**Kick-off: rack mounting screw**

Installers of 19 in equipment need a screw that fixes the ears of units and blank panels to the rack's rails. They often hold the unit with one hand and cannot see the hole. We plan to sell five million a year.

**It must fit**
- 10-32 UNF-2B threads (ASME B1.1) in tapped rails and cage nuts, minor diameter 3.96 to 4.17 mm.
- Ears 1.2 to 3 mm thick, painted, with slots up to 6.35 x 9.5 mm.
- Cage nuts whose thread lies 3 to 9 mm behind the rail's front face. Use all of that depth, even with the thickest ear.
- The No. 2 cross driver that installers carry (ASME B18.6.3 type I).

**Targets**
- Finds the hole by feel and starts straight.
- Takes 2.5 N m from a clutch driver without damage.
- Four hold a 20 kg unit by its ears alone, with its centre of gravity 250 mm behind the rail and the upper and lower fixings 76 mm apart.
- Neighbouring fixings can sit 12.7 mm apart. Leave at least 1 mm between them.
- Stands no more than 4.5 mm in front of the ear, and reaches no more than 20 mm behind the rail's front face.
- Tightening must not score the ear's paint.
- Fitted and removed from the front, with nothing separate to drop into live equipment.
- Black, to match the panels. Used indoors in dry equipment rooms.

**Who makes it**
We are a general fastener maker. We have presswork, plastics moulding, turning, heat treatment, cold forming, plating and other finishing, thread cutting and rolling, and automatic assembly. The usual suppliers of bar, strip, wire, resin and standard hardware are on call.

**Design reasoning**

**What the joint has to carry**

The unit weighs 20 x 9.81 = 196 N. Friction between ear and rail should carry it, so that the screws are not loaded sideways. At a friction coefficient of 0.15, each of four screws must clamp with 196 / 0.15 / 4 = 330 N. The unit hangs behind the rail, so its overhang presses the tops of the ears against the rail and pulls on the two lower screws: 196 x 250 / 76 / 2 = 320 N each. Adding the two gives 650 N.

Tightening loads the screw far more. With a nut factor of 0.2, 2.5 N m gives 2.5 / (0.2 x 0.00483) = 2,600 N. Clutches scatter, so I size for 2.8 N m and 2,900 N.

**A wide, low head over a slotted ear**

A No. 10 pan head is about 9.5 mm across, no wider than the slot is long. Centred on the slot it keeps only about 19 mm² of bearing, or 150 MPa. A truss head spreads the load further and stays low.

I make it 11.0 mm across, which leaves 12.7 - 11.0 = 1.7 mm between neighbours. The dome is drawn to a 3.0 mm crown, but the recess removes its top, so the finished head is about 2.9 mm high.

**Keeping the paint whole and the washer on**

A bare steel head turning under 2,900 N would score the paint, and so could a steel washer if it turned with the head. A plastic washer can stand still on the ear while the head slips on it.

A loose washer could fall into the equipment. A stock M5 nylon washer, with its bore of about 5.3 mm, would slide off over the 4.76 mm thread. So the washer gets its own bore of 4.4 mm and sits on a plain neck 4.24 mm in diameter and 1.2 mm long. It has 0.08 mm of clearance a side to turn, and the thread crests overlap it by 0.18 mm a side.

The washer is 0.9 mm thick, which leaves 0.3 mm of end play. Small chamfers at the bore leave a 0.7 mm land. The thread groove is about 0.49 mm wide at that diameter, so the land cannot drop into it and wind its way off.

Over a centred 6.35 x 9.5 mm slot the washer bears on about 40 mm², so 2,900 N presses it at 73 MPa, and the 3,900 N of an oily thread at 98 MPa. Conditioned PA6 yields at about 45 MPa and would be crushed. I use unfilled PEEK, which yields at about 120 MPa in compression and has no glass to scratch the paint. It will still bed in and creep a little, but the joint needs only 650 N of its 2,600 N. PEEK costs far more than nylon, though five million washers of 0.09 g take only about 450 kg a year.

PEEK breaks only well beyond the 8% stretch over the crests, but it yields at about 5%, so the bore may not spring right back. If half the stretch stayed, the bore would be 4.58 mm. The crests would still overlap it by 0.09 mm a side, and the groove is 0.59 mm wide there, against the 0.7 mm land. A 0.8 mm washer, with a 0.6 mm land, would have almost nothing to spare.

**How long the screw must be**

I compare lengths in steps of 1/8 in. The pilot, cone and tapered thread take up the last 5.1 mm.

- **5/8 in:** under a 3 mm ear and the washer, full thread ends 6.8 mm behind the rail's front, short of the nut's 9 mm.
- **7/8 in:** with a 1.2 mm ear, the tip reaches 20.1 mm behind the rail's front, over the limit.
- **3/4 in (19.05 mm):** full thread reaches 10.0 mm with the thick ear, and the tip reaches 17.0 mm with the thin one.

Full thread starts 1.2 mm under the head, within the standard's two pitches (1.59 mm). That is 0.3 mm past the washer, so a 1.2 mm ear can be clamped against a tapped rail.

**Finding a hole that nobody can see**

A blunt threaded end has to be aimed and squared up at the same moment. A smooth pilot separates the two tasks. It is 3.2 mm in diameter and 2.7 mm long, with a 0.4 mm radius at the tip, and enters the smallest hole with 0.38 mm to spare a side. A cone of 25 degrees a side leads up to the thread, whose first two turns grow from 4.0 to 4.76 mm.

The loose pilot has a price. With the first crest at the mouth of the smallest hole, the screw can still tilt by about 0.38 / 3.16, or 7 degrees. Half a pitch across the thread is only 4.8 degrees, so the pilot alone does not rule out cross-threading. A 3.7 mm pilot would cut the tilt to about 3 degrees, but has only 0.13 mm a side for blind aim. I choose easy entry, but the tapered turns cannot be trusted with the last alignment. A longer pilot would only poke through a thin tapped rail, so it is these turns that must change: rolled lower and with rounded crests, they can slide over the hole's thread until the screw is straight, instead of biting in askew. How low and how round the crests must be, and over how many turns, has to be worked out and tried in the smallest and largest holes. The model below still has the plain tapered turns, and the screw can't be released until they are changed.

**A recess that takes the torque**

The cross spans 4.8 mm at the crown. Its wings are 1.0 mm wide at their ends there and flare toward the middle. The walls taper by 4.3 degrees, which leans the four webs by about 5.7 degrees, so the bit wedges between them. A shallow cone clears the bit's point.

At 2.8 N m, four flanks at a mean radius of about 1.2 mm carry 2,800 / (4 x 1.2) = 580 N each. I estimate 1.5 mm² of contact, or 390 MPa, still to be tested.

The wing floor lies 0.8 mm above the bearing face. Even if the steel were that thin all round the neck, the ring would be π x 4.24 x 0.8 = 10.7 mm². It would see 270 MPa in shear, or about 365 MPa at the 3,900 N of an oily thread, against about 370 MPa at shear yield for the hardened steel.

**Steel that survives an oily thread**

The thread's stress area is 12.5 mm², so 2,900 N gives 232 MPa. With about half the torque twisting the shank, the combined stress is about 300 MPa.

Plain heading wire yields at about 340 MPa. On an oily thread, with a nut factor of 0.15, the clamp force rises to 3,900 N. That is 310 MPa, or about 370 MPa with the twist, and plain wire would stretch. I use 23MnB4 bolt steel, hardened and tempered to about 30 HRC, with a yield of at least 640 MPa.

**Making five million**

Turning the screw from 11 mm bar would cut away about four fifths of the steel. Cold heading wastes almost none.

- **Heading:** the head gathers about 2.7 diameters of wire, which is past the usual limit for one blow, so it is formed in steps, with three blows in all. The last one sinks the recess. This asks for a rounded rim, no undercuts and a fillet under the head, here 0.25 mm.
- **Thread:** it is rolled between flat dies. Rolling needs a blank at the pitch diameter, and the neck simply keeps that diameter.
- **Finish:** the screw is hardened after rolling, then tumbled and blackened. Black oxide adds about a micron, so the thread needs no allowance for it.
- **Washer:** it is injection moulded in black PEEK, 32 at a shot, or about 156,000 shots a year. PEEK needs a barrel that reaches 400 °C and a mould held at about 180 °C. It has one even wall, and a core pin forms the bore. Small edge gates break off in a separator drum, and the runner is reground.

No part is bought finished, only wire and resin.

**Putting the two together**

The screw is finished first, since no plastic would survive the hardening furnace. The washer drops over the pilot and is pressed up the tapered turns and over the crests until it springs onto the neck. Its bore stretches by 4.76 / 4.4, or 8%, and PEEK is stiffer than nylon, so the press must push harder. A camera then checks that each washer is present and whole.

**Check against the brief**

- **Yearly volume:** not shown yet. The processes suit five million, but line rates are to be worked out and tested.
- **Thread fit:** met. The major diameter of 4.76 mm lies inside class 2A (4.65 to 4.80), and so does the pitch diameter of 4.24 mm (4.21 to 4.29).
- **Ears of 1.2 to 3 mm:** met. Full thread starts 0.3 mm past the washer.
- **Full depth of the cage nut:** met, 10.0 mm against 9.
- **No. 2 driver:** to be tested. The wings end steeply on a level floor, not in the standard's slope, so bits at both ends of their tolerance must be tried.
- **Blind, straight start:** not met yet. The pilot fits the smallest hole but allows 7 degrees of tilt against 4.8; once the first turns are changed, finding the hole by feel and freedom from cross-threading are to be tested.
- **2.5 N m:** met in the shank, at about 370 MPa against 640 even at 2.8 N m on an oily thread; the recess is to be tested. In the washer over a slot, the sum gives 73 MPa, or 98 MPa on an oily thread, against about 120, but only with the screw centred. Against the slot's edge the washer is pressed unevenly; that peak must be worked out before release, and the washer is still to be tested there.
- **20 kg on four screws:** met when freshly tightened, 2,600 N against 650. The clamp left after creep on slotted ears is to be tested.
- **Gap between neighbours:** met, 1.7 mm at 12.7 mm centres.
- **Reach in front and behind:** met, 3.8 mm and 17.0 mm.
- **Paint:** to be tested. The washer must stay still while the head turns, and slot edges may mark it.
- **Front access, nothing to drop:** front access is met, and the washer leaves with the screw. The force that pushes it off is to be tested. The screw itself is not held in the ear, so it can still be dropped once it is out. Holding it there would take a retainer on every ear, so the buyer must say whether this target covers the screw too.
- **Black, indoors:** colour met. Oiled black oxide suits dry rooms only; its life there is to be tested.

One more limit: PEEK insulates, so the head is no earth bond. Equipment needs its own earth connection.

design.py (build123d, millimetres) builds the pieces and their assembly, and ends with product, the parts list, where each made piece names the folder of its shop programs. Its other words: bodies: what moves as one, the first standing still; joints: a tree, each at 0 in the pose drawn; flexible: thin and springy; order: each copy with the way it comes from, and how far; show: about six seconds of the product at work; stands: false if it is held, hung or bolted down; mounted: what a wall, door or bench holds; comes_out: pulls right out; hosted: borne by the machine named in part_of; part_of: the larger machine; yearly: how many are made in a year; spec: the ratings, loads, sizes and flows of such a product; tools: tool points with their payload.

FILE: design.py
"""10-32 x 3/4 in truss-head rack screw with a pilot point and a captive PEEK washer."""

from math import hypot, radians, tan

from build123d import *


INCH = 25.4

# Shank: ASME B1.1 10-32 UNF-2A, for the tapped rails and cage nuts of a 19 in rack
THREAD_D = 4.76  # inside class 2A, with the pitch diameter in the middle of its band
PITCH = INCH / 32
LENGTH = 0.75 * INCH  # from the bearing face to the tip
BLANK_D = THREAD_D - 0.65 * PITCH  # pitch diameter, which the neck keeps
NECK_L = 1.2  # plain seat of the washer: ASME B18.6.3 wants full thread within two pitches of the head
NECK_R = 0.25  # fillet under the head
LEAD_L = 2 * PITCH  # the first turns taper
LEAD_D = 4.0  # over the first crest

# Pilot: slides into the 3.96 minor diameter of a 10-32 UNF-2B hole
PILOT_D = 3.2
PILOT_L = 2.7
CONE_ANGLE = 25  # a side, from the pilot up to the thread
TIP_R = 0.4

# Head: ASME B18.6.3 No. 10 truss head
HEAD_D = 11.0
HEAD_H = 3.0
RIM_H = 0.65
RIM_R = 0.4  # where the dome meets the rim
EDGE_R = 0.2  # where the rim meets the flat bearing face

# Recess: flanks, webs and penetration of ASME B18.6.3 type I No. 2; the driver wedges between the four webs
RECESS_SPAN = 4.8  # at the crown
WING_W = 1.0  # at the crown, at the wing's end
WING_FLARE = 4  # degrees a side, wider toward the middle
WING_TAPER = 4.3  # degrees a side, which leans the webs by the standard's 5.75
WING_DEPTH = 2.2
WEB_R = 0.35  # blend between two wings
WING_R = 0.15  # corners and floor at the wings' ends
LIP_R = 0.15  # round the mouth
POINT_D = 1.8  # cone that clears the driver's point
POINT_ANGLE = 28

# Washer: clears its neighbour at the 12.7 hole pitch of an EIA-310 rail
WASHER_D = 10.8
WASHER_T = 0.9
WASHER_BORE = 4.4  # between the neck and the crests, so it turns but stays on
WASHER_LEAD = 0.1  # clears the fillet, and leaves a land too wide to enter the thread's groove

# Heights along the screw, from the bearing face
PILOT_Z = PILOT_L - LENGTH
THREAD_Z = PILOT_Z + (LEAD_D - PILOT_D) / 2 / tan(radians(CONE_ANGLE))
FLOOR_Z = HEAD_H - WING_DEPTH
POINT_Z = FLOOR_Z - POINT_D / 2 * tan(radians(POINT_ANGLE))


def screw_section(shank):
    """Half section of head, neck and pilot; shank: the (r, z) corners between the neck and the pilot."""
    crown, rim, edge = (0, HEAD_H), (HEAD_D / 2, RIM_H), (HEAD_D / 2, 0)
    neck, tip = (BLANK_D / 2, 0), (PILOT_D / 2, -LENGTH)
    with BuildSketch() as section:
        with BuildLine():
            TangentArc(crown, rim, tangent=(1, 0))
            Polyline(rim, edge, neck, *shank, (PILOT_D / 2, PILOT_Z), tip, (0, -LENGTH), crown)
        make_face()
        for corner, radius in (rim, RIM_R), (edge, EDGE_R), (neck, NECK_R), (tip, TIP_R):
            fillet(section.vertices().sort_by_distance((*corner, 0))[0], radius)
    return section.sketch


def recess_room():
    """The cross: four flared and tapered wings with blends between them, over a shallow cone."""
    root_w = WING_W + RECESS_SPAN * tan(radians(WING_FLARE))
    crown = Plane.XY.offset(HEAD_H)
    with BuildPart() as recess:
        with BuildSketch(crown):
            with PolarLocations(RECESS_SPAN / 4, 4):
                Trapezoid(root_w, RECESS_SPAN / 2, 90 - WING_FLARE, rotation=-90)
        extrude(amount=-HEAD_H)
        draft(recess.faces().filter_by(Plane.XY, reverse=True), crown, -WING_TAPER)
        fillet(recess.edges().group_by(Axis.Z)[1].sort_by_distance((0, 0, 0))[:4], WEB_R)
        with BuildSketch(Plane.XZ):
            Polygon((0, POINT_Z), (POINT_D / 2, FLOOR_Z), (RECESS_SPAN, FLOOR_Z), (RECESS_SPAN, HEAD_H), (0, HEAD_H), align=None)
        revolve(axis=Axis.Z, mode=Mode.INTERSECT)
        ends = recess.faces().sort_by(lambda face: hypot(face.center().X, face.center().Y))[-4:]
        floor, corners, _ = ends.edges().group_by(Axis.Z)
        fillet(floor + corners, WING_R)
    return recess.part


def make_screw():
    section = screw_section([
        (BLANK_D / 2, -NECK_L),
        (THREAD_D / 2, -NECK_L),
        (THREAD_D / 2, THREAD_Z + LEAD_L),
        (LEAD_D / 2, THREAD_Z),
    ])
    recess = recess_room()
    with BuildPart() as screw:
        with BuildSketch(Plane.XZ):
            add(section)
        revolve(axis=Axis.Z)
        add(recess, mode=Mode.SUBTRACT)
        fillet(screw.edges(Select.NEW).filter_by_position(Axis.Z, HEAD_H / 2, HEAD_H), LIP_R)
    return screw.part


def make_washer():
    with BuildPart() as washer:
        with BuildSketch():
            Circle(WASHER_D / 2)
            Circle(WASHER_BORE / 2, mode=Mode.SUBTRACT)
        extrude(amount=WASHER_T / 2, both=True)
        chamfer(washer.edges().filter_by(GeomType.CIRCLE).sort_by(SortBy.RADIUS)[:2], WASHER_LEAD)
    return washer.part


AXIS_Z = HEAD_D / 2
TURNS = round((-NECK_L - THREAD_Z) / PITCH)  # from tight to free of the rail

if __name__ == "__main__":
    assembly = Compound(children=[
        Location((0, 0, AXIS_Z), (90, 0, 0)) * make_screw(),  # Screw-1
        Location((0, WASHER_T / 2, AXIS_Z), (90, 0, 180)) * make_washer(),  # Washer-1
    ])

product = {
    "name": "10-32 x 3/4 in truss-head rack screw with washer",
    "yearly": 5000000,
    "part_of": "19 in equipment rack",
    "stands": False,
    "mounted": ["Washer-1"],  # it bears on the equipment's ear; the rail's thread holds the screw itself
    "pieces": {
        "Screw": {"folder": "screw", "material": "bolt steel 23MnB4", "finish": "blackened steel",
                  "threads": [{"male": True, "d": THREAD_D, "pitch": PITCH, "from": [0, 0, THREAD_Z], "to": [0, 0, -NECK_L]}]},
        "Washer": {"folder": "washer", "material": "PEEK", "finish": "black plastic", "flexible": True},
    },
    "bodies": {"washer": ["Washer-1"], "screw": ["Screw-1"]},
    # The screw runs in the rail's thread, one pitch a turn, and comes right out.
    "joints": [{"name": "tighten", "type": "screw", "on": "washer", "moves": "screw", "at": [0, 0, AXIS_Z], "axis": [0, 1, 0],
                "pitch": PITCH, "range": [-360 * TURNS, 0], "hosted": True, "comes_out": True}],
    "order": [{"put": ["Screw-1"]}, {"put": ["Washer-1"], "from": [0, 1, 0], "travel": LENGTH + 1}],
    "show": [{"move": {"tighten": -180 * TURNS}, "seconds": 3}, {"move": {"tighten": 0}, "seconds": 3}],
    "spec": {
        "size": [HEAD_D, LENGTH + HEAD_H, HEAD_D],
        "grams": 3.3,  # with the thread's grooves
        "mates": [["Screw-1", "10-32 UNF"]],
        "swap": {"pull": [0, -1, 0], "grip": "Screw-1", "tools": True, "undo": ["Screw-1"]},
        # Full tightening torque, and the clamp force that it gives
        "loads": [{"on": "Screw-1", "newtons": 2900, "way": [0, 1, 0], "at": [0, LENGTH / 2, AXIS_Z]},
                  {"joint": "tighten", "newton_metres": 2.8}],
    },
}
